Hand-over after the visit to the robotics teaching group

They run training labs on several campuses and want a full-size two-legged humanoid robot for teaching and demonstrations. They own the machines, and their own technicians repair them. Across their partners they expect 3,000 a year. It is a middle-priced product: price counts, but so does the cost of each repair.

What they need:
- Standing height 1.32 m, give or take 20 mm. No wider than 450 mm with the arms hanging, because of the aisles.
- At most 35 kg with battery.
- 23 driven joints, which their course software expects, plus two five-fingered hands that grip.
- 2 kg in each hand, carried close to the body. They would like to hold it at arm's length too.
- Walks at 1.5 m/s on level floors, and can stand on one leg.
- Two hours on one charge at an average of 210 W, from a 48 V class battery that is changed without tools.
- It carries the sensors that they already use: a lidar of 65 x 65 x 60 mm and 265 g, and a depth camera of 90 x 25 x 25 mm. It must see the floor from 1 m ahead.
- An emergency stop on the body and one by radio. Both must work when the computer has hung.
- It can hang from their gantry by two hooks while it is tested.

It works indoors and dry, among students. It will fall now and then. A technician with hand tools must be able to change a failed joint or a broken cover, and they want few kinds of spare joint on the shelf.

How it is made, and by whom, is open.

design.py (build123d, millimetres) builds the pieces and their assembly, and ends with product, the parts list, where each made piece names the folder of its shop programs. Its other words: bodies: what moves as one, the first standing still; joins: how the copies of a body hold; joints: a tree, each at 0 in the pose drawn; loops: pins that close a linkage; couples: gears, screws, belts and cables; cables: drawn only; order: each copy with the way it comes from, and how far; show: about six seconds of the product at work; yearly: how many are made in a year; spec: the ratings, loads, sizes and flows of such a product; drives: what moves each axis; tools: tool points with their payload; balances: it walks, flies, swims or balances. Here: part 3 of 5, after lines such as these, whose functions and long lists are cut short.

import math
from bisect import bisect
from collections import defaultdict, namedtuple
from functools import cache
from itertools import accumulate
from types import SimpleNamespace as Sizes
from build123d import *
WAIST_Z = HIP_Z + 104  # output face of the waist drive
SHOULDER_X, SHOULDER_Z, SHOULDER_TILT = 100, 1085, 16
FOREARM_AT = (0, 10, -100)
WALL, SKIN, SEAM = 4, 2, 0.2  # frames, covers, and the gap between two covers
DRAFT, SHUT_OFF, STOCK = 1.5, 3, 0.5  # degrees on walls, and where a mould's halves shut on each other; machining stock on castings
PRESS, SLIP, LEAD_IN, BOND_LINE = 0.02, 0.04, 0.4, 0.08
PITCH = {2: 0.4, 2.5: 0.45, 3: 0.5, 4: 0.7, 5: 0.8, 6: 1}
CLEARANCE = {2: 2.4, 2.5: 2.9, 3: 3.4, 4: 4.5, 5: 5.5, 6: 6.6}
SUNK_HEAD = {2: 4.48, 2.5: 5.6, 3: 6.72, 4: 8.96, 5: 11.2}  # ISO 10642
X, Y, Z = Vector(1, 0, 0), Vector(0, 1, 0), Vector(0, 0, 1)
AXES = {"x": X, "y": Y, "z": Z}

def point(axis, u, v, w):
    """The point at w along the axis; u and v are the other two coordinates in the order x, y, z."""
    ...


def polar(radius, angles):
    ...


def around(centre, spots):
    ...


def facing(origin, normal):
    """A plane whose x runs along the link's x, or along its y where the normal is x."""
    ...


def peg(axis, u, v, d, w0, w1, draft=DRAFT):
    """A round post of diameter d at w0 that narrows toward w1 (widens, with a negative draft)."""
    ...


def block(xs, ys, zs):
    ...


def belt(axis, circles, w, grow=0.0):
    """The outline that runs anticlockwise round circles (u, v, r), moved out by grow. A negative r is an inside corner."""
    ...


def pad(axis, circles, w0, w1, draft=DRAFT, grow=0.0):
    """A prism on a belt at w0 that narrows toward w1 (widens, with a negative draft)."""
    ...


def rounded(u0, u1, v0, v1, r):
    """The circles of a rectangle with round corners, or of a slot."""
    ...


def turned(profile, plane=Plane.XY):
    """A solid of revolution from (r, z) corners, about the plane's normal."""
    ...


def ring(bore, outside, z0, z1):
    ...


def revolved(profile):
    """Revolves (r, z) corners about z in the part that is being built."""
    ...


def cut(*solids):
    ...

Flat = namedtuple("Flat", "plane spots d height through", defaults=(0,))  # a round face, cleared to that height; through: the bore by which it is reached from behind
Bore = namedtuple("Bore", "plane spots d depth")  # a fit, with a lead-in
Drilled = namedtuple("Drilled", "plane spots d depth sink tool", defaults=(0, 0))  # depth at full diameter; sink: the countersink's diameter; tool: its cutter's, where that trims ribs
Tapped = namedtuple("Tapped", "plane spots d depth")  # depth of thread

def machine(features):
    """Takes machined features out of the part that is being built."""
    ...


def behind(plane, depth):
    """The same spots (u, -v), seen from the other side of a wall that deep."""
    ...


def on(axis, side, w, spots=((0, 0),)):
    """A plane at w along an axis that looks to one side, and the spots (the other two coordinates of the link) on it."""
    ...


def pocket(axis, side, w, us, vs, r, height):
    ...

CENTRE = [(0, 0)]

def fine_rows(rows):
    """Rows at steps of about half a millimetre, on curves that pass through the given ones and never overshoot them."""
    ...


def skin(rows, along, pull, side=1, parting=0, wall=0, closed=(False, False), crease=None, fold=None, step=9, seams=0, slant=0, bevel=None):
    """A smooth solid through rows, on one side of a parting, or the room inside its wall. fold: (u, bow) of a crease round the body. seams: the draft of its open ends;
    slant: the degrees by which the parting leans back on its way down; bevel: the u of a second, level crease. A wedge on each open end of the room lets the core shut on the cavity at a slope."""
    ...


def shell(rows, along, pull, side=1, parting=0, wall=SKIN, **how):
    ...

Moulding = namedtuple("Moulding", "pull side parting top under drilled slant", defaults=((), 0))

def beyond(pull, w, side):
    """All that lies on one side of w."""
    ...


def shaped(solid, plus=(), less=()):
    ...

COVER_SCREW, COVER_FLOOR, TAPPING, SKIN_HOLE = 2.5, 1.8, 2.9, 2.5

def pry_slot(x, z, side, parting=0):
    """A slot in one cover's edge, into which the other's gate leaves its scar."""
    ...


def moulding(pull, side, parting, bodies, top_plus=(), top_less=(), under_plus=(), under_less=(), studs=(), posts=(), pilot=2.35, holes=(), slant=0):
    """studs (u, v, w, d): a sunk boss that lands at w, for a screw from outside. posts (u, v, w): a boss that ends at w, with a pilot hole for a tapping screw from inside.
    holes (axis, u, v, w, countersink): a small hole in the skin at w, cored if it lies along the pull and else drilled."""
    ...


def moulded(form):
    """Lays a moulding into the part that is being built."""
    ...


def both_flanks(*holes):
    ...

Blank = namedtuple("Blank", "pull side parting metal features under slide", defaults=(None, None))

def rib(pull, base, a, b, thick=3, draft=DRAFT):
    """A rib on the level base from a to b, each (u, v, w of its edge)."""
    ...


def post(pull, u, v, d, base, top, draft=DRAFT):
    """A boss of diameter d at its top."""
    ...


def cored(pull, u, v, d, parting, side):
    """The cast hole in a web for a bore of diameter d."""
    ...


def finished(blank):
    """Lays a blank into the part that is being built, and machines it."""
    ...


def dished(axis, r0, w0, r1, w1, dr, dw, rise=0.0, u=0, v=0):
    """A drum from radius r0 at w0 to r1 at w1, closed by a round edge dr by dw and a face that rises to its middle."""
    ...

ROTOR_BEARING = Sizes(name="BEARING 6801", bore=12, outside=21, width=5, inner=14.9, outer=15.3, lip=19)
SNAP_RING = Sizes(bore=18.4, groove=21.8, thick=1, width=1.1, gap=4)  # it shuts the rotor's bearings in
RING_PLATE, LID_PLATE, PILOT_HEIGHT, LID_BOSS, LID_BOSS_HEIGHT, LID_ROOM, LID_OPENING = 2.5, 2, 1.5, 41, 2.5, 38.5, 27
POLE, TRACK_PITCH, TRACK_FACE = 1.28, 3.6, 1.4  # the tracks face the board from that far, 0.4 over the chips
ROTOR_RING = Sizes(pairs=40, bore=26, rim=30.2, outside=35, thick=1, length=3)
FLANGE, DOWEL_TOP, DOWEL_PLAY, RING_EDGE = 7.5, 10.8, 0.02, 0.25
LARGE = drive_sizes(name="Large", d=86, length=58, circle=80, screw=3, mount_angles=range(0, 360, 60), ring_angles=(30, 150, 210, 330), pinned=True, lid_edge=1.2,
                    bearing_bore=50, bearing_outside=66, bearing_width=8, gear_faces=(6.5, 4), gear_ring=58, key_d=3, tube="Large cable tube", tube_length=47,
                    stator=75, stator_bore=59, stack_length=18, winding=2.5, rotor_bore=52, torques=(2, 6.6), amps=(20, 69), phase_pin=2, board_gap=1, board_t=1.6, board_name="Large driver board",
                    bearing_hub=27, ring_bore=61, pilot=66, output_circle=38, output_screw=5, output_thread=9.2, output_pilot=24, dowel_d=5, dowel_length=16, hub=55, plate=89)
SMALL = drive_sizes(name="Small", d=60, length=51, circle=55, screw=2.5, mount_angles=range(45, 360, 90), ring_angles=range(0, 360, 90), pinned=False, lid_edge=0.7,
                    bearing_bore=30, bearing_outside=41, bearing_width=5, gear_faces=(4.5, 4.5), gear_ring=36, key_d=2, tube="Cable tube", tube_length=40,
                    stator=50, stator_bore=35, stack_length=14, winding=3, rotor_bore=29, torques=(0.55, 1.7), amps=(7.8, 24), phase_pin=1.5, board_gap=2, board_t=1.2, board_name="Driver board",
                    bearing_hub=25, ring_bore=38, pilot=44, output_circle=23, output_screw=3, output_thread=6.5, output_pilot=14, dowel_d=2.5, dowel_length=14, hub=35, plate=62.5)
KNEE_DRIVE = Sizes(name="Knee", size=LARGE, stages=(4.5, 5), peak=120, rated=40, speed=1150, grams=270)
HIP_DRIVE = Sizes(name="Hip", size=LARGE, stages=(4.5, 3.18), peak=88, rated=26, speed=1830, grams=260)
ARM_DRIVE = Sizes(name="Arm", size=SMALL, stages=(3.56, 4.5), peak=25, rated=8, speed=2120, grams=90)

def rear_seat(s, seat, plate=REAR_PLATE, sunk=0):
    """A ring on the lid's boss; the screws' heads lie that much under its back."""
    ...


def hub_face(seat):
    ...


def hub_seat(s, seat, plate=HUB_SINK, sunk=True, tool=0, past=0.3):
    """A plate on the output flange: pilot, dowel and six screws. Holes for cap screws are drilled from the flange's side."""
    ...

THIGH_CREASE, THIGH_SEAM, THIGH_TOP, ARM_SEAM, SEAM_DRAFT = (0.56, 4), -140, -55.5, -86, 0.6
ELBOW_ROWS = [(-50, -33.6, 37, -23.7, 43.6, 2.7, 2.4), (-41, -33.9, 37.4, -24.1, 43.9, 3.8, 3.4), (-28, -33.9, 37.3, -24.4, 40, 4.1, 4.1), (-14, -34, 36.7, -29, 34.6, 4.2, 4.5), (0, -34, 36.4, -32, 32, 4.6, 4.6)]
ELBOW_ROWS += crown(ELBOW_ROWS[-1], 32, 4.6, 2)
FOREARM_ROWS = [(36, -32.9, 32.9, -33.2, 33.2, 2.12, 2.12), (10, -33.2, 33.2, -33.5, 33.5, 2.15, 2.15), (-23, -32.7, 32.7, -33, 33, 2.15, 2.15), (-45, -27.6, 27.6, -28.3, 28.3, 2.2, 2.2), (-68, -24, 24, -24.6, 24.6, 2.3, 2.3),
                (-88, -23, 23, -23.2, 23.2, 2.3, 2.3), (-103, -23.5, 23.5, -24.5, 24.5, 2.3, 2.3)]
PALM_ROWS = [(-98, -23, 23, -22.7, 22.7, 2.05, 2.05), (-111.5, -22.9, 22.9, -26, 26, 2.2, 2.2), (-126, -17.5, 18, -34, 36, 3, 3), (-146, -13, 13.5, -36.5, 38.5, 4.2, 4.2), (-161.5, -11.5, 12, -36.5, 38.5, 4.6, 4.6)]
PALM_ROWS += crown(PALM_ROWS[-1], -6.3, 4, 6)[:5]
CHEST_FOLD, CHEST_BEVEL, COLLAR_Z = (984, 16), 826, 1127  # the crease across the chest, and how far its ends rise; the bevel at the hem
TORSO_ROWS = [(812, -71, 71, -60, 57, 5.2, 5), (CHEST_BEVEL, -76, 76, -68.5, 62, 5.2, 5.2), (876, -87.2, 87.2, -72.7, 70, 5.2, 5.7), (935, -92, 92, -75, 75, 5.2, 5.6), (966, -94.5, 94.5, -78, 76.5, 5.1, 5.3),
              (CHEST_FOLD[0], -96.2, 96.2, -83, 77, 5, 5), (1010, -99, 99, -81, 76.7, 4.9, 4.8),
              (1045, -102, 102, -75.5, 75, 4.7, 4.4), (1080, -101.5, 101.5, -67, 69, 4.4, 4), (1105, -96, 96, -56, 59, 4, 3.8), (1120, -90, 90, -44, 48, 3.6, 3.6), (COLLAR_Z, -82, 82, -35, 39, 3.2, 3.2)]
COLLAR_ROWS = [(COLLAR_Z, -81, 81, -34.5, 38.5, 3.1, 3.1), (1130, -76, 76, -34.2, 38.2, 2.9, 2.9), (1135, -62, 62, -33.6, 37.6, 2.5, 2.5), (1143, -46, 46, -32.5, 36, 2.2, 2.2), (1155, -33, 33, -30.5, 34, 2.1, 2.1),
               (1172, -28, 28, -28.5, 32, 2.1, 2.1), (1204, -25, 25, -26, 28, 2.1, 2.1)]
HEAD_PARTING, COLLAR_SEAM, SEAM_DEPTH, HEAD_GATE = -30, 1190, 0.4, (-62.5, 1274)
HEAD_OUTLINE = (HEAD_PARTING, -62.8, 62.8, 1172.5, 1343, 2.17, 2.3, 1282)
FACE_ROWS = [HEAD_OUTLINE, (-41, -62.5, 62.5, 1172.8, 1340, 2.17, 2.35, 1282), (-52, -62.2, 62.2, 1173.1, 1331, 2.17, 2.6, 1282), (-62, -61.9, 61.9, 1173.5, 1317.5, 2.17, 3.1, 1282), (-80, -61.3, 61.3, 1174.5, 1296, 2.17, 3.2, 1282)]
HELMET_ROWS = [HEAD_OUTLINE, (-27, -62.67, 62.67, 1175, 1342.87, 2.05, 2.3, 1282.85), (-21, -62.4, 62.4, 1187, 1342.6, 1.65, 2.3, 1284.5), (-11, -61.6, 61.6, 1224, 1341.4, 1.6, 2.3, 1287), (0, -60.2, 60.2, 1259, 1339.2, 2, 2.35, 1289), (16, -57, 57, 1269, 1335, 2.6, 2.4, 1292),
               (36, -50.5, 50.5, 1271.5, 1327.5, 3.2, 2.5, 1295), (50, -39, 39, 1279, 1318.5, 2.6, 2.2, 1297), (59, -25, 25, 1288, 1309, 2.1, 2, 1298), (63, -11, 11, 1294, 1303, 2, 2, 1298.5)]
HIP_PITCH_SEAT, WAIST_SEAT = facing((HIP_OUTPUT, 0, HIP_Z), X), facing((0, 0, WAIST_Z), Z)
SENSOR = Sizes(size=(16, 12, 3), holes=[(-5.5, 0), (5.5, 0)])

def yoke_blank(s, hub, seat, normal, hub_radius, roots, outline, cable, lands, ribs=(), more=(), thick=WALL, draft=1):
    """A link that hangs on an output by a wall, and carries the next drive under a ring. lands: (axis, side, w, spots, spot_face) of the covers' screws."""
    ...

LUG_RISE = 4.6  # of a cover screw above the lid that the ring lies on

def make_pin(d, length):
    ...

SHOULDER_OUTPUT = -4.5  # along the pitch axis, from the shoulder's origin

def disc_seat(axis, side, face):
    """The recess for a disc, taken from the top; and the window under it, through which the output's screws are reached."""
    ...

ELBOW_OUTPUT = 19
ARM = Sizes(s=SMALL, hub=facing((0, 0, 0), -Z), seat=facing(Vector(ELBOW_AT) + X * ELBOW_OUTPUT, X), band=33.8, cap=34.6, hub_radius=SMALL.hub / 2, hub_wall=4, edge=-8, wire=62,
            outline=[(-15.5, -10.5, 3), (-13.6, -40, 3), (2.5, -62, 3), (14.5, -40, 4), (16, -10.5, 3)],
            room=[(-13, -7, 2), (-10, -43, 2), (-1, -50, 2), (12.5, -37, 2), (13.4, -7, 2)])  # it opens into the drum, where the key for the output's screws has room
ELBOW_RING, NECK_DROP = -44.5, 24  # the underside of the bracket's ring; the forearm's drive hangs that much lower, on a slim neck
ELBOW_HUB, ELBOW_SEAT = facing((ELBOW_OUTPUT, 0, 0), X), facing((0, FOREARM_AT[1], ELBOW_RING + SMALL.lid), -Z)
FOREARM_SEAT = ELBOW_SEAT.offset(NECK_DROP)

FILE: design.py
ELBOW_FACE, ELBOW_CHEEK = ELBOW_OUTPUT + FLANGE, ELBOW_ROWS[4][2]
ELBOW_CABLE, ELBOW_MOUTH = (8, -34.9), [(-70, -55, 3), (70, -11, 3), (70, 70, 3), (-70, 70, 3)]
ELBOW_STUDS = {1: [(FOREARM_AT[1] + y, -42, ELBOW_FACE + WALL + 0.8, COVER_SCREW) for y in (-9, 9)], -1: [(FOREARM_AT[1] + y, ELBOW_RING + LUG_RISE, -27.5, COVER_SCREW) for y in (-6, 6)]}


@cache
def elbow_bracket_blank():
    lands = [("x", side, studs[0][2], studs, side < 0) for side, studs in ELBOW_STUDS.items()]
    outline = [(0, FOREARM_AT[1], SMALL.plate / 2), (28.5, -7, 3.3), (28.5, 26, 3.3)]
    ribs = [((28, y, top), (edge, y, top - 1), thick) for y, top, edge, thick in ((-1, -13.6, 33.2, 10), (16.5, -13.6, 33.4, 9.6), (15.6, -3.6, 33.2, 6), (17.4, 1, 32.8, 3.4))] + [((28, 14.5, -31), (12, 30.5, -37), 2.6)]
    land = Flat(*on("x", 1, ELBOW_STUDS[1][0][2], ELBOW_STUDS[1]), 9.2, 4)
    return yoke_blank(SMALL, ELBOW_HUB, ELBOW_SEAT, "x", SMALL.hub / 2, (-9, 27), outline, ELBOW_CABLE, lands, ribs, [land])


def make_elbow_bracket():
    with BuildPart() as bracket:
        finished(elbow_bracket_blank())
    return bracket.part


SPOOL = Sizes(waist=44, bore=34, top=6, bottom=4.5)  # top, bottom: its flanges


def spool_profile():
    """z = 0 lies on the forearm drive's lid."""
    r, waist, bore, pilot, socket = SMALL.d / 2, SPOOL.waist / 2, SPOOL.bore / 2, (LID_BOSS - SLIP) / 2, LID_BOSS / 2
    top = NECK_DROP + LID_BOSS_HEIGHT
    return [(socket + LEAD_IN, 0), (r, 0), (r, SPOOL.bottom), (waist, SPOOL.bottom), (waist, NECK_DROP - SPOOL.top), (r, NECK_DROP - SPOOL.top), (r, NECK_DROP), (pilot, NECK_DROP), (pilot, top - LEAD_IN), (pilot - LEAD_IN, top),
            (bore, top), (bore, LID_BOSS_HEIGHT + 0.2), (socket, LID_BOSS_HEIGHT + 0.2), (socket, LEAD_IN)]


SPOOL_SCREWS = polar(SMALL.circle / 2, range(0, 360, 90))


def spool_features():
    """The driver reaches the lower flange's screws through holes in the upper one."""
    top = Plane.XY.offset(NECK_DROP)
    return [Tapped(top, SMALL.mounts, SMALL.screw, SPOOL.top + 1), Drilled(top, SPOOL_SCREWS, 3.5, SPOOL.top + 0.5), Drilled(behind(Plane.XY, 0), SPOOL_SCREWS, CLEARANCE[SMALL.screw], SPOOL.bottom + 0.5)]


def make_forearm_neck():
    with BuildPart() as neck:
        revolved(spool_profile())
        machine(spool_features())
    return neck.part


@cache
def outer_elbow_form():
    recess, window = disc_seat("x", 1, ELBOW_CHEEK)
    room = [peg("x", 0, 0, 2 * ARM.cap + 1, -2, ELBOW_FACE - 0.3, 1), pad("x", ELBOW_MOUTH, -2.2, ELBOW_FACE - 0.3, 2)]
    return moulding("x", 1, SEAM / 2, shell(ELBOW_ROWS, "z", "x", 1, closed=(False, True), step=5, seams=SEAM_DRAFT), top_less=[recess], under_plus=[window, *room], studs=ELBOW_STUDS[1], holes=[("x", -6, -45, 35.4)])


def make_outer_elbow():
    with BuildPart() as cover:
        moulded(outer_elbow_form())
    return cover.part


@cache
def inner_elbow_form():
    rows = [*ELBOW_ROWS[:3], (-22, *ELBOW_ROWS[2][1:])]
    return moulding("x", -1, -SEAM / 2, shell(rows, "z", "x", -1, step=5, seams=2 * SEAM_DRAFT), under_plus=[peg("x", 0, 0, 2 * ARM.cap + 1.4, 2, -45, 0.75), pad("x", ELBOW_MOUTH, 2.2, -46, 2)],
                    studs=ELBOW_STUDS[-1], holes=[("y", -6, -45.5, -23.7)])


def make_inner_elbow():
    with BuildPart() as cover:
        moulded(inner_elbow_form())
    return cover.part


# ================================================================ forearm and hand (origin on the forearm's roll axis)
FOREARM_HUB = facing((0, 0, FOREARM_SEAT.origin.Z - FOREARM_AT[2]), -Z)
CORE_D, CORE_BORE, CORE_END, CORE_LAND, HAND_DROP = 40, 31.5, -124, 18.5, 12  # the hand is drawn that much higher than it hangs
FOREARM_STUDS, CUFF_STUDS = [(0, z, CORE_LAND, COVER_SCREW) for z in (-38, -94)], [(y, -105, CORE_LAND - 1, COVER_SCREW) for y in (-5.5, 5.5)]


def core_profile():
    top, r, bore = hub_face(FOREARM_HUB).origin.Z, CORE_D / 2, CORE_BORE / 2
    return [(0, top), (r - 0.5, top), (r, top - 0.5), (r, CORE_END + 0.5), (r - 0.5, CORE_END), (bore, CORE_END), (bore, top - WALL), (0, top - WALL)]


def core_features():
    cuff = [(y, z - HAND_DROP, w) for y, z, w, _ in CUFF_STUDS]
    (y, z, w), features = cuff[1], hub_seat(SMALL, FOREARM_HUB, WALL)
    held = on("y", 1, CORE_LAND, CONVERTER_SCREW)
    features += [Flat(*held, 8, 3), Drilled(*held, CLEARANCE[2.5], CORE_LAND - CORE_BORE / 2 + 0.5)]
    for k in (1, -1):
        land = on("x", k, k * CORE_LAND, FOREARM_STUDS)
        features += [Flat(*land, 11, 3), Tapped(*land, COVER_SCREW, 4), pocket("x", k, k * w, (-y - 11, y + 11), (z - 6, z + 6), 5.5, 3), Tapped(*on("x", k, k * w, cuff), COVER_SCREW, 4.8)]
    return features


def make_forearm_core():
    """A tube from the roll output to the wrist, which shows between forearm and hand."""
    with BuildPart() as core:
        revolved(core_profile())
        machine(core_features())
    return core.part


@cache
def forearm_cover_form():
    return moulding("x", 1, SEAM / 2, shell(FOREARM_ROWS, "z", "x", 1), under_plus=[peg("x", 0, -120, 44, -2, 30, 1)], studs=FOREARM_STUDS, holes=[("y", 6, 31, k * 32) for k in (1, -1)])


def make_forearm_cover():
    with BuildPart() as cover:
        moulded(forearm_cover_form())
    return cover.part


# Each digit has a worm-gear servo in the palm, whose head is its knuckle. The servo turns the first link; a crossed strap passes each joint's bend on to the next.
# A digit's pieces are drawn about their pivot: they run toward -z, and bend toward -x. The links lap at y = 0, a thin eye on -y against a thick one on +y.
SERVO = Sizes(half=6.5, y=(0.2, 8.2), length=46.5, shaft=5, flat=2.1, hub=6, back_holes=(25, 35), side_holes=(19, 34), rated=0.3, peak=0.8, speed=160)
LINK = Sizes(r=6.5, thin=4.5, thick=8, play=0.15, edge=1.1, clear=7.3, tip=4.6, sunk=1.1, well=6.6, pin=3, pin_length=11.3, head=(4.6, 0.8))
STRAP = Sizes(thick=1, half=2.3, hole=2.05, crank=4.2, angle=48, play=0.2, pin=2, pin_length=4, head=(3.4, 0.6))
# length, and the side of its own eye
LINKS = {"Finger": (33, -1), "Finger middle": (25, 1), "Finger tip": (20, -1), "Thumb": (27, 1)}
STRAPS = {"Long finger strap": 32.8, "Short finger strap": 26.1, "Thumb strap": 37.4}  # between their holes
FINGER = Sizes(links=["Finger", "Finger middle", "Finger tip"], straps=["Long finger strap", "Short finger strap"], limits=(0, 68), bend=14)
THUMB = Sizes(links=["Finger", "Thumb"], straps=["Thumb strap"], limits=(50, 84), bend=72)
FINGERS, FINGER_PITCH, KNUCKLE_Z = ("index finger", "middle finger", "ring finger", "little finger"), 18, -175
FINGER_Y = [FINGER_PITCH * (k - 1.5) - 3.2 for k in range(4)]
THUMB_PLACE = Pos(-24.2, -41.5, -135) * Rot(12, 0, 0) * Plane((0, 0, 0), Z, Y).location
SERVO_MID = sum(SERVO.y) / 2
SERVO_STUDS = [(y + SERVO_MID, KNUCKLE_Z + z, SERVO.half, 2) for y in FINGER_Y for z in SERVO.back_holes]
THUMB_STUDS = [(p.Y, p.Z, p.X, 2) for z in SERVO.side_holes for p in [(THUMB_PLACE * Pos(0, SERVO.y[0], z)).position]]
PALM_POSTS = [(FINGER_Y[k] + SERVO_MID + FINGER_PITCH / 2, -157) for k in (0, 2)]
PLATE_RISE, WRIST_TAB, KNUCKLE_SLOT = 1, rounded(-11, 11, -117, -99.5, 3), 20.5
HAND_PLATES = {1: [(-25, -146, 4), (27, -146, 4), (24, -128, 4), (15, -116, 3), (-14, -116, 3), (-22, -128, 4)], -1: [(3, -143, 5), (24, -144, 4), (20, -124, 4), (11, -116, 4), (6, -118, 4)]}
CONVERTER = Sizes(d=CORE_BORE - 0.1, z=(-78, -62), thread=6)  # in the forearm's tube, where one screw holds it
CONVERTER_SCREW = [(0, sum(CONVERTER.z) / 2)]


def thenar():
    """The ball of the thumb, a hood over its servo, and the room in it. The servo slides in from the front."""
    room, (near, far), depth = SERVO.half + 0.25, (11.5, SERVO.length - SERVO.half), 24.7
    with BuildPart() as hood:
        add(pad("y", [(0, far - 2, room + 5.5), (0, near - 6, room + 5.5)], depth, -4.2, 7))
        fillet(hood.faces().sort_by(Axis.Y)[0].edges(), 4.5)
        cut(beyond("z", near, -1).rotate(Axis((0, 0, near), X), -3))
    slot = pad("y", rounded(-room - 1.3, room + 1.3, near - 10, far + 4, 1.5), 26, -0.2, 3)
    return hood.part.moved(THUMB_PLACE), slot.moved(THUMB_PLACE) & beyond("x", 1, -1)


def palm_form(side):
    """The fingers' servos are screwed to the back of the hand, and show through its slots; the thumb's is screwed to the palm."""
    top, under = shell(PALM_ROWS, "z", "x", side, closed=(True, False), step=3.5)
    reach, end = (20, KNUCKLE_SLOT) if side > 0 else (SERVO.half + 0.25, 14)
    slots = [pad("x", rounded(y + SERVO.y[0] - 0.6, y + SERVO.y[1] + 0.6, KNUCKLE_Z, KNUCKLE_Z + end, 2), -side * 1.2, side * reach, 2) for y in FINGER_Y]
    raised = lambda outline, rise: top.moved(Pos(side * rise, 0)) & pad("x", outline, side * 6, side * 27)
    hood, room = thenar()
    details = [raised(HAND_PLATES[side], PLATE_RISE), raised(WRIST_TAB, 2 * PLATE_RISE) if side > 0 else hood]
    studs = [(u, v, side * w, d) for u, v, w, d in CUFF_STUDS] + (SERVO_STUDS if side > 0 else THUMB_STUDS + [(u, v, 0, TAPPING) for u, v in PALM_POSTS])
    return moulding("x", side, -SEAM * (side < 0), (top, under), top_plus=details, under_plus=slots + [room] * (side < 0), studs=studs, posts=[(u, v, 0) for u, v in PALM_POSTS] * (side > 0))


@cache
def hand_back_form():
    return palm_form(1)


def make_hand_back():
    with BuildPart() as half:
        moulded(hand_back_form())
    return half.part


@cache
def palm_inside_form():
    return palm_form(-1)


def make_palm_inside():
    with BuildPart() as half:
        moulded(palm_inside_form())
    return half.part


def crank_pin(side, z=0):
    """Where a strap is pinned to an eye: on the side of the hand's back (1) or of its palm (-1)."""
    return side * STRAP.crank * math.sin(math.radians(STRAP.angle)), z - STRAP.crank * math.cos(math.radians(STRAP.angle))


def crank_pins(z=0):
    """Both sides have the hole, so that a piece serves either hand."""
    return [crank_pin(side, z) for side in (1, -1)]


def flatted(d, flat, w0, w1, draft=0):
    return peg("y", 0, 0, d, w0, w1, draft) & pad("y", rounded(-d, d, -d, flat, 1), w0, w1, draft)


def make_hand_converter():
    r, (low, high) = CONVERTER.d / 2, CONVERTER.z
    with BuildPart() as converter:
        add(make_pin(CONVERTER.d, high - low))
        cut(peg("y", 0, (high - low) / 2, 2.5, r + 1, r - CONVERTER.thread, 0))
    return converter.part


def make_servo_case():
    s = SERVO
    with BuildPart() as case:
        add(pad("y", [(0, 0, s.half), (s.half - 1, s.length - s.half - 1, 1), (1 - s.half, s.length - s.half - 1, 1)], *s.y, 0))
        cut(peg("y", 0, 0, s.hub + 0.05, 0, 5, 0), *(peg("y", u, v, STRAP.pin - PRESS, s.y[1], s.y[1] - 2.9, 0) for u, v in crank_pins()))
        cut(*(peg("x", SERVO_MID, z, 2, k * s.half, k * (s.half - 4), 0) for z in s.back_holes for k in (1, -1)), *(peg("y", 0, z, 2, s.y[0], s.y[0] + 4, 0) for z in s.side_holes))
    return case.part


def make_servo_output():
    end = LINK.sunk - LINK.thin + 0.2
    with BuildPart() as shaft:
        add([peg("y", 0, 0, SERVO.hub, 0, 4.95, 0), flatted(SERVO.shaft - SLIP, SERVO.flat - SLIP / 2, 0, end)])
        cut(peg("y", 0, 0, 3, end, end + 5, 0))
    return shaft.part

def link_half(side, circles, edge=LINK.edge):
    with BuildPart() as half:
        extrude(Face(belt("y", circles, 0)), LINK.thick if side > 0 else LINK.thin, dir=Y * side, taper=1)
        fillet(half.faces().sort_by(Axis.Y)[::side][-1].edges(), edge)
    return half.part


@cache
def link_blank(name):
    """A plate that carries the eyes, and a cored block between them. A last link has one eye, and narrows to its tip."""
    (length, side), last, r = LINKS[name], name in (FINGER.links[-1], THUMB.links[-1]), LINK.r
    tip, shoulder = (0, -length, LINK.tip), [(k * (r - 3.2), -LINK.clear - 2.6, 2.6) for k in (1, -1)]
    plate = link_half(side, [(0, 0, r), tip if last else (0, -length, r)])
    bulk = link_half(-side, [tip, *shoulder] if last else rounded(-r, r, LINK.clear - length, -LINK.clear, 2.4), 1.8)
    end, inset = (1 - length, 4) if last else (LINK.clear - length + 2.4, 2.8)
    hollow = pad("y", rounded(inset - r, r - inset, end, -LINK.clear - 2.4, 1.4), LINK.thick + 0.5, 0.3, 3)
    eyes, outside = [0] + [-length] * (not last), LINK.thick if side > 0 else -LINK.thin
    wells = [peg("y", 0, z, LINK.well if (name, z) == ("Finger", 0) else LINK.head[0] + 0.4, LINK.sunk - LINK.thin, -LINK.thin - 0.5, -3) for z in eyes if side < 0]
    pivots = [(0, z) for z in eyes[name == "Finger":]]
    features = [Bore(*on("y", -1, 0, pivots), LINK.pin - PRESS, LINK.thick + 0.5) if side > 0 else Drilled(*on("y", 1, 0, pivots), LINK.pin + 0.1, LINK.thin),
                Drilled(*on("y", side, outside, crank_pins(-length * (name == "Finger"))), STRAP.pin - 0.05, 3)]
    seat = [flatted(SERVO.shaft, SERVO.flat, 0, -LINK.thin - 1, -0.6)] * (name == "Finger")
    return Blank("y", side, 0, shaped(plate, [bulk], [hollow, *wells, *seat]), features)


def make_link(name):
    with BuildPart() as link:
        finished(link_blank(name))
    return link.part


def strap_holes(name):
    return [(0, 0), (0, -STRAPS[name])]


def strap_outline(name):
    return [(u, v, STRAP.half) for u, v in strap_holes(name)]


def strap_features(name):
    return [Drilled(Plane.XY.offset(STRAP.thick), strap_holes(name), STRAP.hole, STRAP.thick + 0.3)]


def make_strap(name):
    with BuildPart() as strap:
        add(pad("z", strap_outline(name), 0, STRAP.thick, 0))
        machine(strap_features(name))
    return strap.part


def make_headed_pin(d, length, head):
    """z = 0 is the underside of its head."""
    with BuildPart() as pin:
        revolved([(0, -length), (d / 2 - 0.2, -length), (d / 2, 0.3 - length), (d / 2, 0), (head[0] / 2, 0), (head[0] / 2, head[1] - 0.2), (head[0] / 2 - 0.3, head[1]), (0, head[1])])
    return pin.part


TORSO_FLOOR, TORSO_ROOF, TORSO_WEB, TORSO_FRONT, TORSO_SKIN = 838, 1112, 46, -36, 2.5
WAIST_HALF, WAIST_PLATE, WAIST_HUB = (64, 49), 800, 6  # the oval under the chest and its underside; the plate on the output
TORSO_SCREWS = [(x, y) for x in (-32, 32) for y in (-27, 25)]
SHOULDER_SEAT = Plane(Pos(SHOULDER_X, 0, SHOULDER_Z) * Rot(0, -SHOULDER_TILT, 0) * facing(X * SHOULDER_OUTPUT, X).location)
BATTERY = Sizes(x=(-71, 88), y=(-48, 32), z=(885, 1005))
BAY_T, BAY_X, BAY_FLANGE, BAY_PLAY = 2, (-56, 64), 13, 0.3
BAY_SCREWS = [(x, z) for x in (-46, 54) for z in (BATTERY.z[0] - 11, BATTERY.z[1] + 11)]
WEB_FRONT, BOARD_LEVEL = TORSO_WEB - 5, TORSO_WEB + 5
# Places on the power board are as seen from behind; an outlet is (its edge, its height).
POWER_BOARD = Sizes(size=(104, 74), z=921, holes=[(x, z) for x in (-46, 46) for z in (-33, 33)], terminals=[(45, 23), (44.5, 10.3)],
                    outlets={"left arm": (-1, 21), "left leg": (-1, 4.5), "right leg": (-1, -13), "computer": (1, -4.2), "right arm": (1, -19.5)},
                    sockets={"left bus": (-38, 33), "stop receiver": (-29, 33), "buses": (-17.5, 33), "head": (26.5, 33), "stop button": (36, 33),
                             "legs bus": (-38.4, -32.5), "left fan": (-31.2, -32.5), "right fan": (24.5, -32.5), "right bus": (36, -32.5)})
OUTLET_X, OUTLET_Y, PLUGGED, SOCKET_TOP = POWER_BOARD.size[0] / 2 - 1, BOARD_LEVEL + 4.2, 69, BOARD_LEVEL + 6  # PLUGGED: where the wires leave a mated plug
COMPUTER = Sizes(size=(100, 72, 17), z=1000, holes=[(x, z) for x in (-45, 45) for z in (-31, 31)])
FAN, FAN_AT, SPEAKER_AT = Sizes(size=30, thick=10, pitch=24), [(x, 857) for x in (-21, 21)], (0, 1074)
STOP = Sizes(at=(-36, 1071), size=(22, 22, 18), plate=2, holes=[(0, -15), (0, 15)], head=24, top=33)  # on the back, where the arms don't swing
RECEIVER, TORSO_SENSOR = Sizes(at=(36, 1078), size=(18, 30, 8)), (43, 1052)
BACK_STUDS = [(x * k, z, TORSO_WEB, 3) for x, z in ((58, 884), (58, 1010)) for k in (1, -1)]
CHEST_POSTS = [(x * k, z) for x, z in ((82, 1032), (47.5, 1122)) for k in (1, -1)]
ROOF_SCREWS, BLADE_SCREWS = [(x, y) for x in (-20, 20) for y in (-20, 24)], [(-62, z) for z in (925, 965)]
LOOM_Z, ARM_LOOM_X, TRUNK_AT, BATTERY_LOOM = 1044, 24, (46, 861), (-62, 945)
LOOM_HOLE, LOOM_BUSH = 13, (11, 4)  # the bush's bore and length
TRUNK_CLAMP = (5.8, 16, 4)  # it holds the trunk, which twists over the 110 mm below it
LOOM_HOLES = [(0, LOOM_Z), (-ARM_LOOM_X, LOOM_Z), (ARM_LOOM_X, LOOM_Z), TRUNK_AT, BATTERY_LOOM]


WAIST_LINK = Sizes(x=44.6, thick=4, screws=[(0, 794), (0, 783)], outline=[(0, WAIST_Z - 22, 10.5), (5, 797, 2), (-5, 797, 2)], eye=(0, WAIST_Z - 22, 8), slot=rounded(-2.5, 2.5, WAIST_Z - 11, WAIST_Z + 7, 2.5))


@cache
def waist_bracket_blank():
    """A dark oval cup under the chest stands on a bracket that is open at both sides. Its front and back plates run on down, and guard the waist drive."""
    parting, top, face, (wide, deep) = WAIST_PLATE, TORSO_FLOOR + STOCK, WAIST_Z + FLANGE - STOCK, WAIST_HALF
    outline, hub_top = rounded(-wide, wide, -deep, deep, 25), face + STOCK + WAIST_HUB
    cup = shaped(pad("z", outline, parting, top), less=[pad("z", outline, parting + WALL, top + 1, -DRAFT, -4.8)])
    bracket = [pad("z", rounded(-22, 22, -deep, deep, 2.5), parting, face, 1), peg("z", 0, 0, 58, hub_top + 1, face, 3)]
    guards = [pad("z", rounded(-21.4, 21.4, *sorted((k * 43.5, k * (deep - 0.7))), 2), face + 1, WAIST_Z - 33, 1) for k in (1, -1)]
    lugs = [pad("z", rounded(*sorted((k * 37.5, k * (WAIST_LINK.x + 1))), -7, 7, 2), parting + 1, face + 2, DRAFT) for k in (1, -1)]
    room = shaped(peg("z", 0, 0, 63, parting + WALL + 0.5, hub_top, 3.5), [pad("z", rounded(-25, 25, 5 - deep, deep - 5, 3), parting + WALL + 0.5, hub_top, 3.5)])
    metal = shaped(cup, [*bracket, *guards, *lugs, *(post("z", u, v, 8, parting + 1, top, 0.7) for u, v in TORSO_SCREWS)], [room, cored("z", 0, 0, LARGE.output_pilot, hub_top, -1)])
    features = [Flat(hub_face(WAIST_SEAT), CENTRE, LARGE.d - 0.4, 1), *hub_seat(LARGE, WAIST_SEAT, WAIST_HUB), pocket("z", 1, TORSO_FLOOR, (-90, 90), (-75, 75), 25, 1), Tapped(*on("z", 1, TORSO_FLOOR, TORSO_SCREWS), 5, 13)]
    for k in (1, -1):
        features += [pocket("y", k, k * (deep - 2), (-10, 10), (WAIST_Z - 14, WAIST_Z + 8), 3, 2.5), Drilled(*on("y", k, k * deep, [(0, parting - 10), *((x, z) for x in (-15, 15) for z in (WAIST_Z - 24, parting - 6))]), 3, 7),
                     pocket("x", k, k * WAIST_LINK.x, (-14, 14), (WAIST_Z, parting - 0.3), 3, 2), Tapped(*on("x", k, k * WAIST_LINK.x, WAIST_LINK.screws), 3, 9)]
    return Blank("z", -1, parting, metal, features, room)


def waist_link_features():
    return [Drilled(Plane.XY.offset(WAIST_LINK.thick), WAIST_LINK.screws, CLEARANCE[3], WAIST_LINK.thick + 0.3, SUNK_HEAD[3])]


def waist_link_flat():
    u, v, d = WAIST_LINK.eye
    return Face(belt("z", WAIST_LINK.outline, 0), [belt("z", WAIST_LINK.slot, 0), Wire.make_circle(d / 2, Plane((u, v, 0)))])


def make_waist_link():
    """It guards the waist drive's flank."""
    with BuildPart() as link:
        extrude(waist_link_flat(), WAIST_LINK.thick, dir=Z)
        machine(waist_link_features())
    return link.part


def make_waist_bracket():
    with BuildPart() as bracket:
        finished(waist_bracket_blank())
    return bracket.part


def mirrored(seat):
    flip = lambda v: Vector(-v.X, v.Y, v.Z)
    return Plane(flip(seat.origin), -flip(seat.x_dir), flip(seat.z_dir))


@cache
def torso_frame_blank():
    """A tray that opens forward. The battery enters through its left wall, and the shoulder drives stand on its two slanted walls."""
    s, lid, stock = SMALL, SHOULDER_SEAT.offset(SMALL.lid), 1.9
    on_lid = lambda along, out, r: (lambda p: (p.X, p.Z, r))(lid.origin + lid.y_dir * along + lid.z_dir * (out + stock))
    half = [(48, TORSO_FLOOR - stock + 10, 10), (71, 880, 10), (72, 1014, 10), on_lid(-33, 8, -8), on_lid(38.6, -8, 8)]
    outline = half + [(-u, v, r) for u, v, r in half[::-1]]
    tray = shaped(pad("y", outline, TORSO_WEB, TORSO_FRONT, 1), less=[pad("y", outline, WEB_FRONT, TORSO_FRONT - 1, -1, -6.4),
                  pad("y", rounded(60, 100, BATTERY.z[0] - 2, BATTERY.z[1] + 2, 3), BATTERY.y[1] + 1, TORSO_FRONT - 1, -1)])
    rails = [rib("y", WEB_FRONT + 1, (-50, z, BATTERY.y[1] + 0.1), (77, z, BATTERY.y[1] + 0.1)) for z in (900, 990)]
    board_posts = [(u, at.z + v) for at in (POWER_BOARD, COMPUTER) for u, v in at.holes]
    posts = [post("y", u, v, 6.5, TORSO_WEB - 1, BOARD_LEVEL) for u, v in board_posts] + [post("y", u, v, 6.5, WEB_FRONT + 1, BATTERY.y[1] + 1) for u, v in BLADE_SCREWS]
    openings = [peg("y", u, v, d, TORSO_WEB + 0.01, WEB_FRONT - 0.5, -2) for spots, d in ((FAN_AT, FAN.size - 3), ([SPEAKER_AT], 36), (LOOM_HOLES, LOOM_HOLE)) for u, v in spots]
    features = [pocket("z", -1, TORSO_FLOOR, (-90, 90), (-65, 75), 25, 3), Drilled(*on("z", 1, TORSO_FLOOR + 4.4, TORSO_SCREWS), CLEARANCE[5], 4.7, SUNK_HEAD[5]), Drilled(*on("z", -1, TORSO_FLOOR), TRUNK_CLAMP[1], 5),
                pocket("z", 1, TORSO_ROOF, (-70, 70), (-65, 75), 25, 4), Tapped(*on("z", 1, TORSO_ROOF, ROOF_SCREWS), 3, 6), Drilled(*on("z", 1, TORSO_ROOF), 16, 5),
                Drilled(*on("z", 1, TORSO_ROOF, TORSO_SCREWS), 12, 12),  # a long driver reaches the floor's screws
                Tapped(*on("y", 1, BOARD_LEVEL, board_posts), 3, 6), Tapped(*on("y", 1, TORSO_WEB, BACK_STUDS + BAY_SCREWS + around(STOP.at, STOP.holes)), 3, 6), Tapped(*on("y", -1, BATTERY.y[1] + 1, BLADE_SCREWS), 3, 8),
                Tapped(*on("y", 1, TORSO_WEB, fan_screws()), 2.5, 6), Tapped(*on("y", 1, TORSO_WEB, around(TORSO_SENSOR, SENSOR.holes)), 2, 6)]
    for seat in (SHOULDER_SEAT, mirrored(SHOULDER_SEAT)):
        features += [Flat(seat.offset(s.lid), CENTRE, s.d + 1, 3), *rear_seat(s, seat, 4.2)]
    return Blank("y", -1, TORSO_WEB, shaped(tray, rails + posts, openings), features)


def fan_screws():
    return [(u + k * FAN.pitch / 2, v + k * FAN.pitch / 2) for u, v in FAN_AT for k in (1, -1)]


def make_torso_frame():
    with BuildPart() as frame:
        finished(torso_frame_blank())
    return frame.part


def bent_strip(axis, corners, t, w0, w1):
    """Sheet of thickness t bent square at corners (u, v) of its middle line, with an inside radius of t; it runs from w0 to w1 along the axis."""
    plane = Plane(point(axis, 0, 0, w0), point(axis, 1, 0, 0), point(axis, 1, 0, 0).cross(point(axis, 0, 1, 0)))
    with BuildPart() as strip:
        with BuildSketch(plane):
            with BuildLine():
                FilletPolyline(*corners, radius=1.5 * t)
            trace(line_width=t)
        extrude(amount=abs(w1 - w0), dir=AXES[axis] * (w1 - w0))
    return strip.part


def bay_corners():
    z0, z1 = BATTERY.z[0] - BAY_T / 2, BATTERY.z[1] + 2 * BAY_PLAY + BAY_T / 2  # the pack lies on the floor
    front, back = BATTERY.y[0] - BAY_PLAY - BAY_T / 2, WEB_FRONT - BAY_T / 2
    return [(back, z0 - BAY_FLANGE - 1), (back, z0), (front, z0), (front, z1), (back, z1), (back, z1 + BAY_FLANGE + 1)]


LATCH = Sizes(x=52, y=-8, size=(6, 14), barb=0.7, margin=0.5)


def make_battery_bay():
    with BuildPart() as bay:
        add(bent_strip("x", bay_corners(), BAY_T, *BAY_X))
        cut(*(peg("y", u, v, CLEARANCE[3], WEB_FRONT - 3, WEB_FRONT + 1, 0) for u, v in BAY_SCREWS))
        cut(block((LATCH.x, LATCH.x + LATCH.size[0]), (LATCH.y - LATCH.size[1] / 2, LATCH.y + LATCH.size[1] / 2), (BATTERY.z[0] - 4, BATTERY.z[1] + 4)))
    return bay.part


BLADE = Sizes(x=(-68, -56), y=(20, BATTERY.y[1] + 1), z=(919, 971))


def make_battery():
    """The pack, with two latch grips, its button and charge lights on the end that shows."""
    (x0, x1), (y0, y1), (z0, z1), catch = BATTERY.x, BATTERY.y, BATTERY.z, LATCH.x + LATCH.size[0] - LATCH.margin
    with BuildPart() as pack:
        add(pad("x", rounded(y0, y1, z0, z1, 5), x0, x1, 0))
        cut(block((x0, BLADE.x[1]), (BLADE.y[0] - 5.5, y1), (BLADE.z[0] - 1, BLADE.z[1] + 1)), pad("x", rounded(10, 26, z0 + 6, z1 - 6, 2), x1 - 9, x1, 0))
        for k, z, play in ((1, z0, 0), (-1, z1, 2 * BAY_PLAY)):
            cut(pad("x", rounded(-36, -14, *sorted((z + k * 20, z + k * 34)), 2), x1 - 10, x1, 0), pad("x", rounded(-36, -14, *sorted((z + k * 39, z + k * 45)), 1.5), x1 - 4, x1, 0))
            hook = [(LATCH.x + 0.2, z + k), (LATCH.x + 0.2, z), (catch, z - k * (play + LATCH.barb)), (catch, z + k)]
            add(Solid.extrude(Face(Wire.make_polygon([(x, LATCH.y - 6, h) for x, h in hook])), Y * 12))
        add(peg("x", -39, (z0 + z1) / 2, 11, x1, x1 + 1, 0))
        cut(*(peg("x", y, (z0 + z1) / 2, 2.5, x1 - 1, x1, 0) for y in (-28, -23, -18, -13)), *(peg("x", 0, z0 + h, 5, x1 - 2, x1, 0) for h in (14, 60, 106)))
    return pack.part


def make_battery_socket():
    with BuildPart() as socket:
        add(block(BLADE.x, BLADE.y, BLADE.z))
        cut(*(peg("y", u, v, CLEARANCE[3], *BLADE.y, 0) for u, v in BLADE_SCREWS))
    return socket.part


def make_power_board():
    with BuildPart() as board:
        with BuildSketch():
            Rectangle(*POWER_BOARD.size)
            with Locations(*POWER_BOARD.holes):
                Circle(1.6, mode=Mode.SUBTRACT)
        extrude(amount=1.6)
    return board.part


def make_computer():
    with BuildPart() as computer:
        Box(*COMPUTER.size[:2], 2, align=(Align.CENTER, Align.CENTER, Align.MIN))
        Box(78, COMPUTER.size[1] - 4, COMPUTER.size[2], align=(Align.CENTER, Align.CENTER, Align.MIN))
        with Locations((0, 0, COMPUTER.size[2])), GridLocations(6, 1, 12, 1):
            Box(3.5, COMPUTER.size[1], 14, mode=Mode.SUBTRACT)
        with Locations(*COMPUTER.holes):
            Cylinder(1.7, 5, mode=Mode.SUBTRACT)
    return computer.part


def make_fan():
    with BuildPart() as fan:
        with BuildSketch():
            RectangleRounded(FAN.size, FAN.size, 2.5)
            Circle(FAN.size / 2 - 1, mode=Mode.SUBTRACT)
            Circle(7)
            with PolarLocations(10.5, 7):
                Rectangle(8, 1)
            with GridLocations(FAN.pitch, FAN.pitch, 2, 2):
                Circle(1.5, mode=Mode.SUBTRACT)
        extrude(amount=FAN.thick)
    return fan.part


def make_speaker():
    with BuildPart() as speaker:
        revolved([(0, 2), (16, -2), (20, -2), (20, 0), (17.5, 0), (12, 7), (12, 14), (0, 14)])
    return speaker.part


def make_module(length, width, height):
    """A small bought board, antenna or potted block."""
    with BuildPart() as module:
        Box(length, width, height, align=(Align.CENTER, Align.CENTER, Align.MIN))
    return module.part


def make_inertial_sensor():
    with BuildPart() as sensor:
        add(make_module(*SENSOR.size))
        cut(*(peg("z", u, v, 2.1, 0, SENSOR.size[2], 0) for u, v in SENSOR.holes))
    return sensor.part


def make_stop_button():
    (width, length, height), r = STOP.size, STOP.head / 2
    with BuildPart() as button:
        add([pad("z", rounded(-width / 2, width / 2, -length / 2, length / 2, 2), 0, height, 0), pad("z", [(u, v, 4) for u, v in STOP.holes], 0, STOP.plate, 0)])
        add([peg("z", 0, 0, r, height, STOP.top - 9, 0), dished("z", r, STOP.top - 9, r, STOP.top - 4, 3, 3, 1)])
        cut(*(peg("z", u, v, CLEARANCE[3], 0, STOP.plate, 0) for u, v in STOP.holes))
    return button.part


def torso_openings():
    """The battery's window in the left flank, the arches over the waist, and the shoulders' sockets."""
    window = pad("x", [(-45, 886, 5), (0, 885, 6), (42, 888, 5), (46, 1002, 5), (0, 1005, 6), (-45, 1004, 5)], 60, 120, 0)
    arches = [pad("x", [(-53, 803, 3), (48, 803, 3), (30, 853, 10), (0, 855, 11), (-31, 853, 10)], k * 50, k * 120, 0) for k in (1, -1)]
    sockets = [turned([(0, -25), (34, -25), (34, -4), (36.5, 3), (36.5, 25), (0, 25)], seat) for seat in (SHOULDER_SEAT, mirrored(SHOULDER_SEAT))]
    return [window, *arches, *sockets]


TORSO_GATES = {-1: (-101, 1042), 1: (101, 1042)}  # of the chest and the back, on the seams under the shoulders


@cache
def chest_cover_form():
    return moulding("y", -1, 0, shell(TORSO_ROWS, "z", "y", -1, wall=TORSO_SKIN, fold=CHEST_FOLD, bevel=CHEST_BEVEL), under_plus=[*torso_openings(), pry_slot(*TORSO_GATES[1], -1)], posts=[(u, v, 0) for u, v in CHEST_POSTS],
                    holes=both_flanks((-18, 1023, 98.7, 5.5), (-16, 873, 86.2, 5.5)))


def make_chest_cover():
    with BuildPart() as cover:
        moulded(chest_cover_form())
    return cover.part


VENTS = [(z, 34) for z in range(848, 873, 8)] + [(z, 19) for z in range(1060, 1089, 7)]


@cache
def back_cover_form():
    vents = [pad("y", rounded(-half, half, z - 2.25, z + 2.25, 2.25), 59, 77, SHUT_OFF) for z, half in VENTS]
    slot = pad("y", rounded(-8, 8, COLLAR_Z - 0.6, COLLAR_Z + 3, 0.5), 33, 44, -SHUT_OFF)  # for a pry tool, and for the scar of the collar's gate
    return moulding("y", 1, 0, shell(TORSO_ROWS, "z", "y", 1, wall=TORSO_SKIN), top_less=[slot], under_plus=[*torso_openings(), pry_slot(*TORSO_GATES[-1], 1), *vents, peg("y", *STOP.at, STOP.head + 5, 50, 80, 3.5)], studs=BACK_STUDS + [(u, v, 0, TAPPING) for u, v in CHEST_POSTS])


def make_back_cover():
    with BuildPart() as cover:
        moulded(back_cover_form())
    return cover.part


# ================================================================ neck and head
ROOF_PLATE, ROOF_T, NECK_HOLE = [(58, 4, 9), (22, 25, 7), (-22, 25, 7), (-58, 4, 9), (-22, -21, 7), (22, -21, 7)], 5, 14
COLLAR_SCREW = 6  # on a gantry, two long-shank eyes take the place of the collar's screws
COLLAR_STUDS = [(x, 4, COLLAR_Z, COLLAR_SCREW) for x in (-58, 58)]
NECK_D, NECK_BORE, NECK_TOP, NECK_SCREWS = 30, 14, 1205, polar(11, range(45, 360, 90))
CARRIER_T, CARRIER_ROOF = 2.5, 1315
CARRIER_FRONT = HEAD_PARTING + CARRIER_T / 2
# Face, face frame and helmet are clear to infrared, so only the carrier's two legs stand in the lidar's view. Ahead it sees 57 degrees down: the floor from 0.8 m on.
LIDAR_WINDOW = [(5, 1222, 4), (32, 1252, 4), (34, 1262, 4), (-34, 1262, 4), (-32, 1252, 4), (-5, 1222, 4)]
LIDAR = Sizes(size=65, y=8.3, base=36, dome=22, holes=[(x, y) for x in (-24, 24) for y in (-18, 18)])
CAMERA = Sizes(size=(90, 25, 25), z=1285, holes=[(x, 0) for x in (-22.5, 22.5)], lenses=[(-33, 9), (-12, 11), (17, 10), (33, 8)])
EARS, BROW_POST = [(51, 1248), (54.5, 1268)], (34, 1323)  # the helmet's screws clamp the carrier's ears to the face
HELMET_STUDS = [(x * k, z, HEAD_PARTING + CARRIER_T * ((x, z) in EARS), TAPPING) for x, z in (*EARS, BROW_POST) for k in (1, -1)]
FACE_CENTRE, FACE_RADIUS, VISOR_TOP, BAR_Z = (0, 52, 1259), 126, 1258, 1265
FACE_OUTLINE = [(0, 1219.5, 43.5), (-92, 1278, 152.3), (27, 1278.5, 33.4), (0, 1050, 263.4), (-27, 1278.5, 33.4), (92, 1278, 152.3)]
LIGHT_WIDTH, LIGHT_BAR, CAMERA_SLOT = 4, rounded(-43, 43, BAR_Z - 2.25, BAR_Z + 2.25, 2.25), rounded(-43, 43, CAMERA.z - 9, CAMERA.z + 9, 9)
CHIN_LEAD = FACE_OUTLINE[0][1] - FACE_OUTLINE[0][2] + LIGHT_WIDTH / 2  # where the light strip's lead passes the frame


def roof_plate_features():
    top = Plane.XY.offset(ROOF_T)
    return [Drilled(behind(top, ROOF_T), NECK_SCREWS, CLEARANCE[4], ROOF_T + 0.3, SUNK_HEAD[4]), Drilled(top, ROOF_SCREWS, CLEARANCE[3], ROOF_T + 0.3),
            Tapped(top, [s[:2] for s in COLLAR_STUDS], COLLAR_SCREW, ROOF_T + 2)]


def make_shoulder_plate():
    """It carries the neck, the collar and both antennas, and the robot hangs by its ends."""
    with BuildPart() as plate:
        add(pad("z", ROOF_PLATE, 0, ROOF_T, 0))
        cut(peg("z", 0, 0, NECK_HOLE, -1, ROOF_T + 1, 0))
        machine(roof_plate_features())
    return plate.part


NECK_LENGTH = NECK_TOP - TORSO_ROOF - ROOF_T


def neck_features():
    return [Tapped(plane, NECK_SCREWS, 4, 9) for plane in (Plane.XY.offset(NECK_LENGTH), behind(Plane.XY, 0))]


def make_neck_post():
    with BuildPart() as neck:
        revolved(ring(NECK_BORE, NECK_D, 0, NECK_LENGTH))
        machine(neck_features())
    return neck.part


@cache
def collar_form():
    above_seam = shaped(peg("z", 0, 0, 80, COLLAR_SEAM, COLLAR_ROWS[-1][0] + 1, 0), less=[skin(COLLAR_ROWS[-3:], "z", "z", wall=SEAM_DEPTH, step=5)])
    return moulding("z", 1, COLLAR_Z, shell([(COLLAR_Z - 0.5, *COLLAR_ROWS[0][1:]), *COLLAR_ROWS[1:]], "z", "z", step=5), top_less=[above_seam], studs=COLLAR_STUDS)


def make_collar():
    with BuildPart() as collar:
        moulded(collar_form())
    return collar.part


def carrier_corners():
    foot = NECK_TOP + CARRIER_T / 2
    return [(13, foot), (CARRIER_FRONT, foot), (CARRIER_FRONT, CARRIER_ROOF), (31.5, CARRIER_ROOF)]


def carrier_outline():
    """As seen from the front."""
    half = [(17.5, NECK_TOP - 12, 1), (22.5, NECK_TOP + 6, -4), *((x, z, 4.2) for x, z in EARS), (33, 1280, -5), (27, CARRIER_ROOF + 13, 1)]
    return half + [(-x, z, r) for x, z, r in half[::-1]]


def carrier_holes():
    """For each leg of the carrier, its holes as (x, y or z, d)."""
    return [[(0, 0, NECK_BORE), *((u, v, CLEARANCE[4]) for u, v in NECK_SCREWS)],
            [*((u, CAMERA.z + v, CLEARANCE[3]) for u, v in CAMERA.holes), *((x * k, z, 3.2) for x, z in EARS for k in (1, -1))],
            [(0, 0, NECK_D), *((u, LIDAR.y + v, CLEARANCE[3]) for u, v in LIDAR.holes)]]


def make_head_carrier():
    """Bent sheet on the neck: the lidar hangs under its roof and looks through its window and the face; the camera is on its front."""
    corners = carrier_corners()
    with BuildPart() as carrier:
        add(bent_strip("x", corners, CARRIER_T, -60, 60))
        add(pad("y", carrier_outline(), -40, 40, 0), mode=Mode.INTERSECT)
        cut(pad("y", LIDAR_WINDOW, CARRIER_FRONT - CARRIER_T, CARRIER_FRONT + CARRIER_T, 0))
        for k, holes in enumerate(carrier_holes()):
            axis, level = "zy"[k % 2], corners[k][1 - k % 2]
            cut(*(peg(axis, u, v, d, level - CARRIER_T, level + CARRIER_T, 0) for u, v, d in holes))
    return carrier.part


def make_lidar():
    """It hangs upside down from z = 0."""
    with BuildPart() as lidar:
        add(pad("z", rounded(*(-LIDAR.size / 2, LIDAR.size / 2) * 2, 9), 0, -LIDAR.base, 0))
        with Locations((0, 0, -LIDAR.base)):
            Sphere(LIDAR.dome)
        cut(*(peg("z", u, v, 3, 0, -6, 0) for u, v in LIDAR.holes))
    return lidar.part


def make_depth_camera():
    """Its back lies on z = 0; four lenses look along z."""
    length, width, depth = CAMERA.size
    with BuildPart() as camera:
        add(pad("z", rounded(-length / 2, length / 2, -width / 2, width / 2, width / 2), 0, depth, 0))
        for x, d in CAMERA.lenses:
            top = 39 - x * x / (2 * FACE_RADIUS)
            add(turned([(0, depth), (d / 2 + 1, depth), (d / 2 + 1, top), (d / 2, top), (d / 2 - 1, top - 1.2), (d / 4, top - 0.6), (0, top - 0.4)]).moved(Pos(x, 0)))
        cut(*(peg("z", u, v, 3, 0, 4, 0) for u, v in CAMERA.holes))
    return camera.part


def face_ball(depth):
    """All that lies that deep or deeper behind the face."""
    return Solid.make_sphere(FACE_RADIUS - depth, Plane(FACE_CENTRE, Y, Z))


def face_prism(outline, grow=0.0, draft=1):
    return pad("y", outline, -36, -84, draft, grow + 0.5 * draft)


@cache
def face_frame_form():
    top, under = shell([(HEAD_PARTING + 0.5, *HEAD_OUTLINE[1:]), *FACE_ROWS[1:]], "y", "y", step=4)
    rebate = shaped(face_prism(FACE_OUTLINE, 0.4, -1), less=[face_ball(2.1).rotate(Axis(FACE_CENTRE, X), 90)])
    slot = pad("y", rounded(HEAD_GATE[0] - 8, HEAD_GATE[0] + 8, HEAD_GATE[1] - 7, HEAD_GATE[1] + 7, 2), HEAD_PARTING + 1, HEAD_PARTING - 0.6, 10)  # for a pry tool, and for the scar of the helmet's gate
    room = under & face_ball(3.7)
    room = room.fillet(3, room.faces().filter_by(GeomType.SPHERE).edges())
    return moulding("y", -1, HEAD_PARTING, (top & face_ball(0), room), top_less=[rebate], under_plus=[slot, face_prism(FACE_OUTLINE, -6.5, SHUT_OFF), peg("y", 0, CHIN_LEAD, 2, -36, -46, 1)],
                    posts=[(u, v, HEAD_PARTING) for u, v, *_ in HELMET_STUDS])


def make_face_frame():
    with BuildPart() as frame:
        moulded(face_frame_form())
    return frame.part


FACE_PARTING, RING_BACK, PANEL_BACK, BAR_BACK = -38, 1.3, 2, 3.3  # how deep behind the face their backs lie


@cache
def light_ring_form():
    top = shaped(face_prism(FACE_OUTLINE, -0.4) & face_ball(-0.6), less=[face_prism(FACE_OUTLINE, 0.4 - LIGHT_WIDTH, -1)])
    return Moulding("y", -1, FACE_PARTING, top, face_prism(FACE_OUTLINE, 4).moved(Pos(Y)) & face_ball(RING_BACK))


def make_led_strip():
    with BuildPart() as strip:
        add(face_prism(FACE_OUTLINE, -0.6) & face_ball(1.33))
        cut(face_prism(FACE_OUTLINE, 0.6 - LIGHT_WIDTH, -1), face_ball(2.07))
    return strip.part


def make_light_ring():
    with BuildPart() as light:
        moulded(light_ring_form())
    return light.part


@cache
def face_panel_form():
    visor = face_prism(FACE_OUTLINE, -10, 2) & face_prism(rounded(-70, 70, 1150, VISOR_TOP, 5), 0, 2) & face_ball(-0.7)
    top = shaped(face_prism(FACE_OUTLINE, -0.5 - LIGHT_WIDTH) & face_ball(0), [visor])
    under = shaped(face_prism(FACE_OUTLINE, 4).moved(Pos(Y)) & face_ball(PANEL_BACK), [face_prism(CAMERA_SLOT), face_prism(LIGHT_BAR, 0.25)])
    return Moulding("y", -1, FACE_PARTING, top, under)


def make_face_panel():
    """Black to the eye, and clear to the lidar's infrared."""
    with BuildPart() as panel:
        moulded(face_panel_form())
    return panel.part


@cache
def light_bar_form():
    top = shaped(face_prism(LIGHT_BAR, 0.1) & face_ball(-0.6), [face_prism(LIGHT_BAR, 2.5) & face_ball(2.1)])
    return Moulding("y", -1, -56, top, face_prism(LIGHT_BAR, 6).moved(Pos(Y)) & face_ball(BAR_BACK))


def make_light_bar():
    with BuildPart() as bar:
        moulded(light_bar_form())
    return bar.part


@cache
def helmet_form():
    top, under = shell([(HEAD_PARTING - 0.5, *HEAD_OUTLINE[1:]), *HELMET_ROWS[1:]], "y", "y", closed=(False, True), step=4)
    level = lambda y, r, z, grow: belt("z", [(0, y, r), (-r - 0.5, HEAD_PARTING + 2 * grow, 3), (r + 0.5, HEAD_PARTING + 2 * grow, 3)], z, grow)
    nape = lambda grow, z0: Solid.make_loft([level(0.5, 23.5, z0, grow), level(8, 26.5, 1277 - 2 * grow, grow)], ruled=True)
    neck_way = pad("z", [(0, 1, 29), (-28, HEAD_PARTING - 1, 3), (28, HEAD_PARTING - 1, 3)], 1150, 1215, 0) & beyond("z", 0, -1).rotate(Axis.X, -2.5).moved(Pos(0, 25, COLLAR_ROWS[-1][0] + 0.6))
    vee = lambda k, y, half, z: Wire.make_polygon([(k * (half - SEAM_DEPTH), y, z), (k * (half + 1.5), y, z + 1.5), (k * (half + 1.5), y, z - 1.5)])
    seams = [Solid.make_loft([vee(k, row[0], row[2], row[7]) for row in fine_rows([(HEAD_PARTING - 1, *HEAD_OUTLINE[1:]), *HELMET_ROWS[1:-1]])[::12]]) for k in (1, -1)]
    return moulding("y", 1, HEAD_PARTING, (top, under), top_less=seams, top_plus=[nape(0, 1200)], under_plus=[nape(-SKIN, 1195), neck_way], studs=HELMET_STUDS)


def make_helmet():
    with BuildPart() as helmet:
        moulded(helmet_form())
    return helmet.part


# ================================================================ the pieces
PIECES = {}
SILVER, BLACK, DARK = "#b4b9c2 paint", "#111215 paint", "#2b2d32 paint"
ANODISED, BLACK_PLASTIC, BLUE = "black anodised aluminium", "#121316 plastic", "#2aa0ff plastic"


def made(names, material, finish, handed=False, **more):
    for name in names.split(", "):
        for full in [f"{side} {name.lower()}" for side in ("Left", "Right")] if handed else [name]:
            PIECES[full] = dict(folder=full.lower().replace(" ", "_"), material=material, finish=finish, **more)


def bought(name, sold_as, material=None, finish=None, grams=None, **more):
    PIECES[name] = dict(bought=sold_as, **{k: v for k, v in dict(material=material, finish=finish, grams=grams).items() if v}, **more)


def tapped(d, spots, z0, z1):
    return [{"male": False, "d": d, "pitch": PITCH[d], "from": [u, v, z0], "to": [u, v, z1]} for u, v in spots]


made("Pelvis frame, Waist bracket, Torso frame, Thigh yoke", "aluminium A380", DARK)
made("Shoulder bracket, Hip bracket, Thigh frame, Arm frame", "aluminium A380", SILVER, handed=True)
made("Shank frame, Shoulder yoke, Elbow bracket", "aluminium A380", DARK, handed=True)
made("Thigh front, Thigh back, Window strap, Forearm cover", "aluminium A380", SILVER)
made("Lower thigh front, Lower thigh back, Outer knee cap, Shin cover", "aluminium A380", SILVER, handed=True)
made("Shoulder front, Shoulder back, Arm front, Arm back, Outer elbow, Inner elbow", "aluminium A380", SILVER, handed=True)
made("Pelvis cover, Shoulder ring, Shoe, Joint disc, Chest cover, Back cover", "PC-ABS", SILVER)
made("Hip hood, Hip band, Calf cover, Shoulder hood", "PC-ABS", SILVER, handed=True)
made("Inner knee cap, Inner elbow cap, Collar", "PC-ABS", BLACK_PLASTIC)
made("Face frame, Helmet", "PC", BLACK_PLASTIC)
made("Hand back, Palm inside", "PC-ABS", BLACK_PLASTIC, handed=True)
made(", ".join(LINKS), "aluminium A380", DARK)
made(", ".join(STRAPS), "stainless steel 304", "stainless steel")
made("Sole, Heel pad", "rubber NR", "black rubber")
made("Face panel", "PC", "#030305 plastic")
made("Light ring, Light bar", "PC", BLUE)
made("Ankle strut, Foot plate, Forearm core", "aluminium 6061-T6", BLACK)
made("Neck post, Forearm neck", "aluminium 6061-T6", ANODISED)
made("Strut plate, Waist link", "aluminium 6061-T6", SILVER)
made("Head carrier", "aluminium 5052-H32", ANODISED)
made("Battery bay", "steel DC01", BLACK)
made("Shoulder plate", "mild steel S235", "blackened steel")
made("Ankle cross, Ankle crank, Long ankle rod, Short ankle rod", "steel C45", "blackened steel")
made("Large thermal pad, Small thermal pad", "silicone", "grey rubber")
made("Cable tube, Large cable tube", "stainless steel 304", "stainless steel")
made("Driver board, Large driver board, Power board", "FR4", "green")
for s, grams in ((LARGE, (250, 80, 45, 35)), (SMALL, (105, 30, 12, 9))):
    made(f"{s.name} drive housing", "aluminium A380", DARK)
    made(f"{s.name} bearing ring, {s.name} drive lid", "aluminium 6061-T6", ANODISED)
    made(f"{s.name} output flange", "steel C45", "blackened steel")
    made(f"{s.name} rotor shaft", "steel C45", "steel")
    motor = f"frameless torque motor {s.stator} x {s.stack_length} stack, 48 V, {s.torques[0]:g} N m, {s.torques[1]:g} N m peak, with thermistor and plug-in pins"
    bought(f"{s.name} stator", motor, "laminated silicon steel, copper", "copper", grams[0])
    bought(f"{s.name} rotor", motor, "steel ring with neodymium magnets", "nickel", grams[1])
    roller = f"crossed roller bearing {s.bearing_bore} x {s.bearing_outside} x {s.bearing_width}, sealed"
    bought(f"{s.name} output bearing outer ring", roller, "bearing steel", "ground steel", grams[2])
    bought(f"{s.name} output bearing inner ring", roller, "bearing steel", "ground steel", grams[3])
    bought(f"{s.name} output dowel", f"ISO2338 {s.dowel_d:g}x{s.dowel_length}")

for kind in (KNEE_DRIVE, HIP_DRIVE, ARM_DRIVE):
    s, kind.ratio = kind.size, round(math.prod(kind.stages), 1)
    reducer = f"two-stage planetary reducer set {s.bearing_outside} x {s.gear_length:g}, {kind.ratio:g}:1, hollow, {kind.peak} N m peak"
    bought(f"{kind.name} reducer ring gear", reducer, "nitrided steel", "blackened steel", round(0.34 * kind.grams))
    bought(f"{kind.name} reducer output carrier", reducer, "case-hardened steel", "steel", round(0.43 * kind.grams), threads=tapped(s.output_screw, s.outputs, 0, -s.output_thread))
    bought(f"{kind.name} reducer first carrier", reducer, "case-hardened steel", "steel", round(0.2 * kind.grams))
    bought(f"{kind.name} reducer sun", reducer, "case-hardened steel", "ground steel")
bought("Rotor bearing outer ring", ROTOR_BEARING.name)
bought("Rotor bearing inner ring", ROTOR_BEARING.name)
bought("Rotor snap ring", f"flat-wire snap ring for bores, SB {ROTOR_BEARING.outside} x {SNAP_RING.thick}, without lugs", "spring steel", "blackened steel", 0.8, flexible=True)
bought("Rotor encoder magnet", f"encoder ring {ROTOR_RING.outside} x {ROTOR_RING.bore}, one track of {ROTOR_RING.pairs} pole pairs, {POLE} mm poles", "ferrite on steel", "blackened steel", 5)
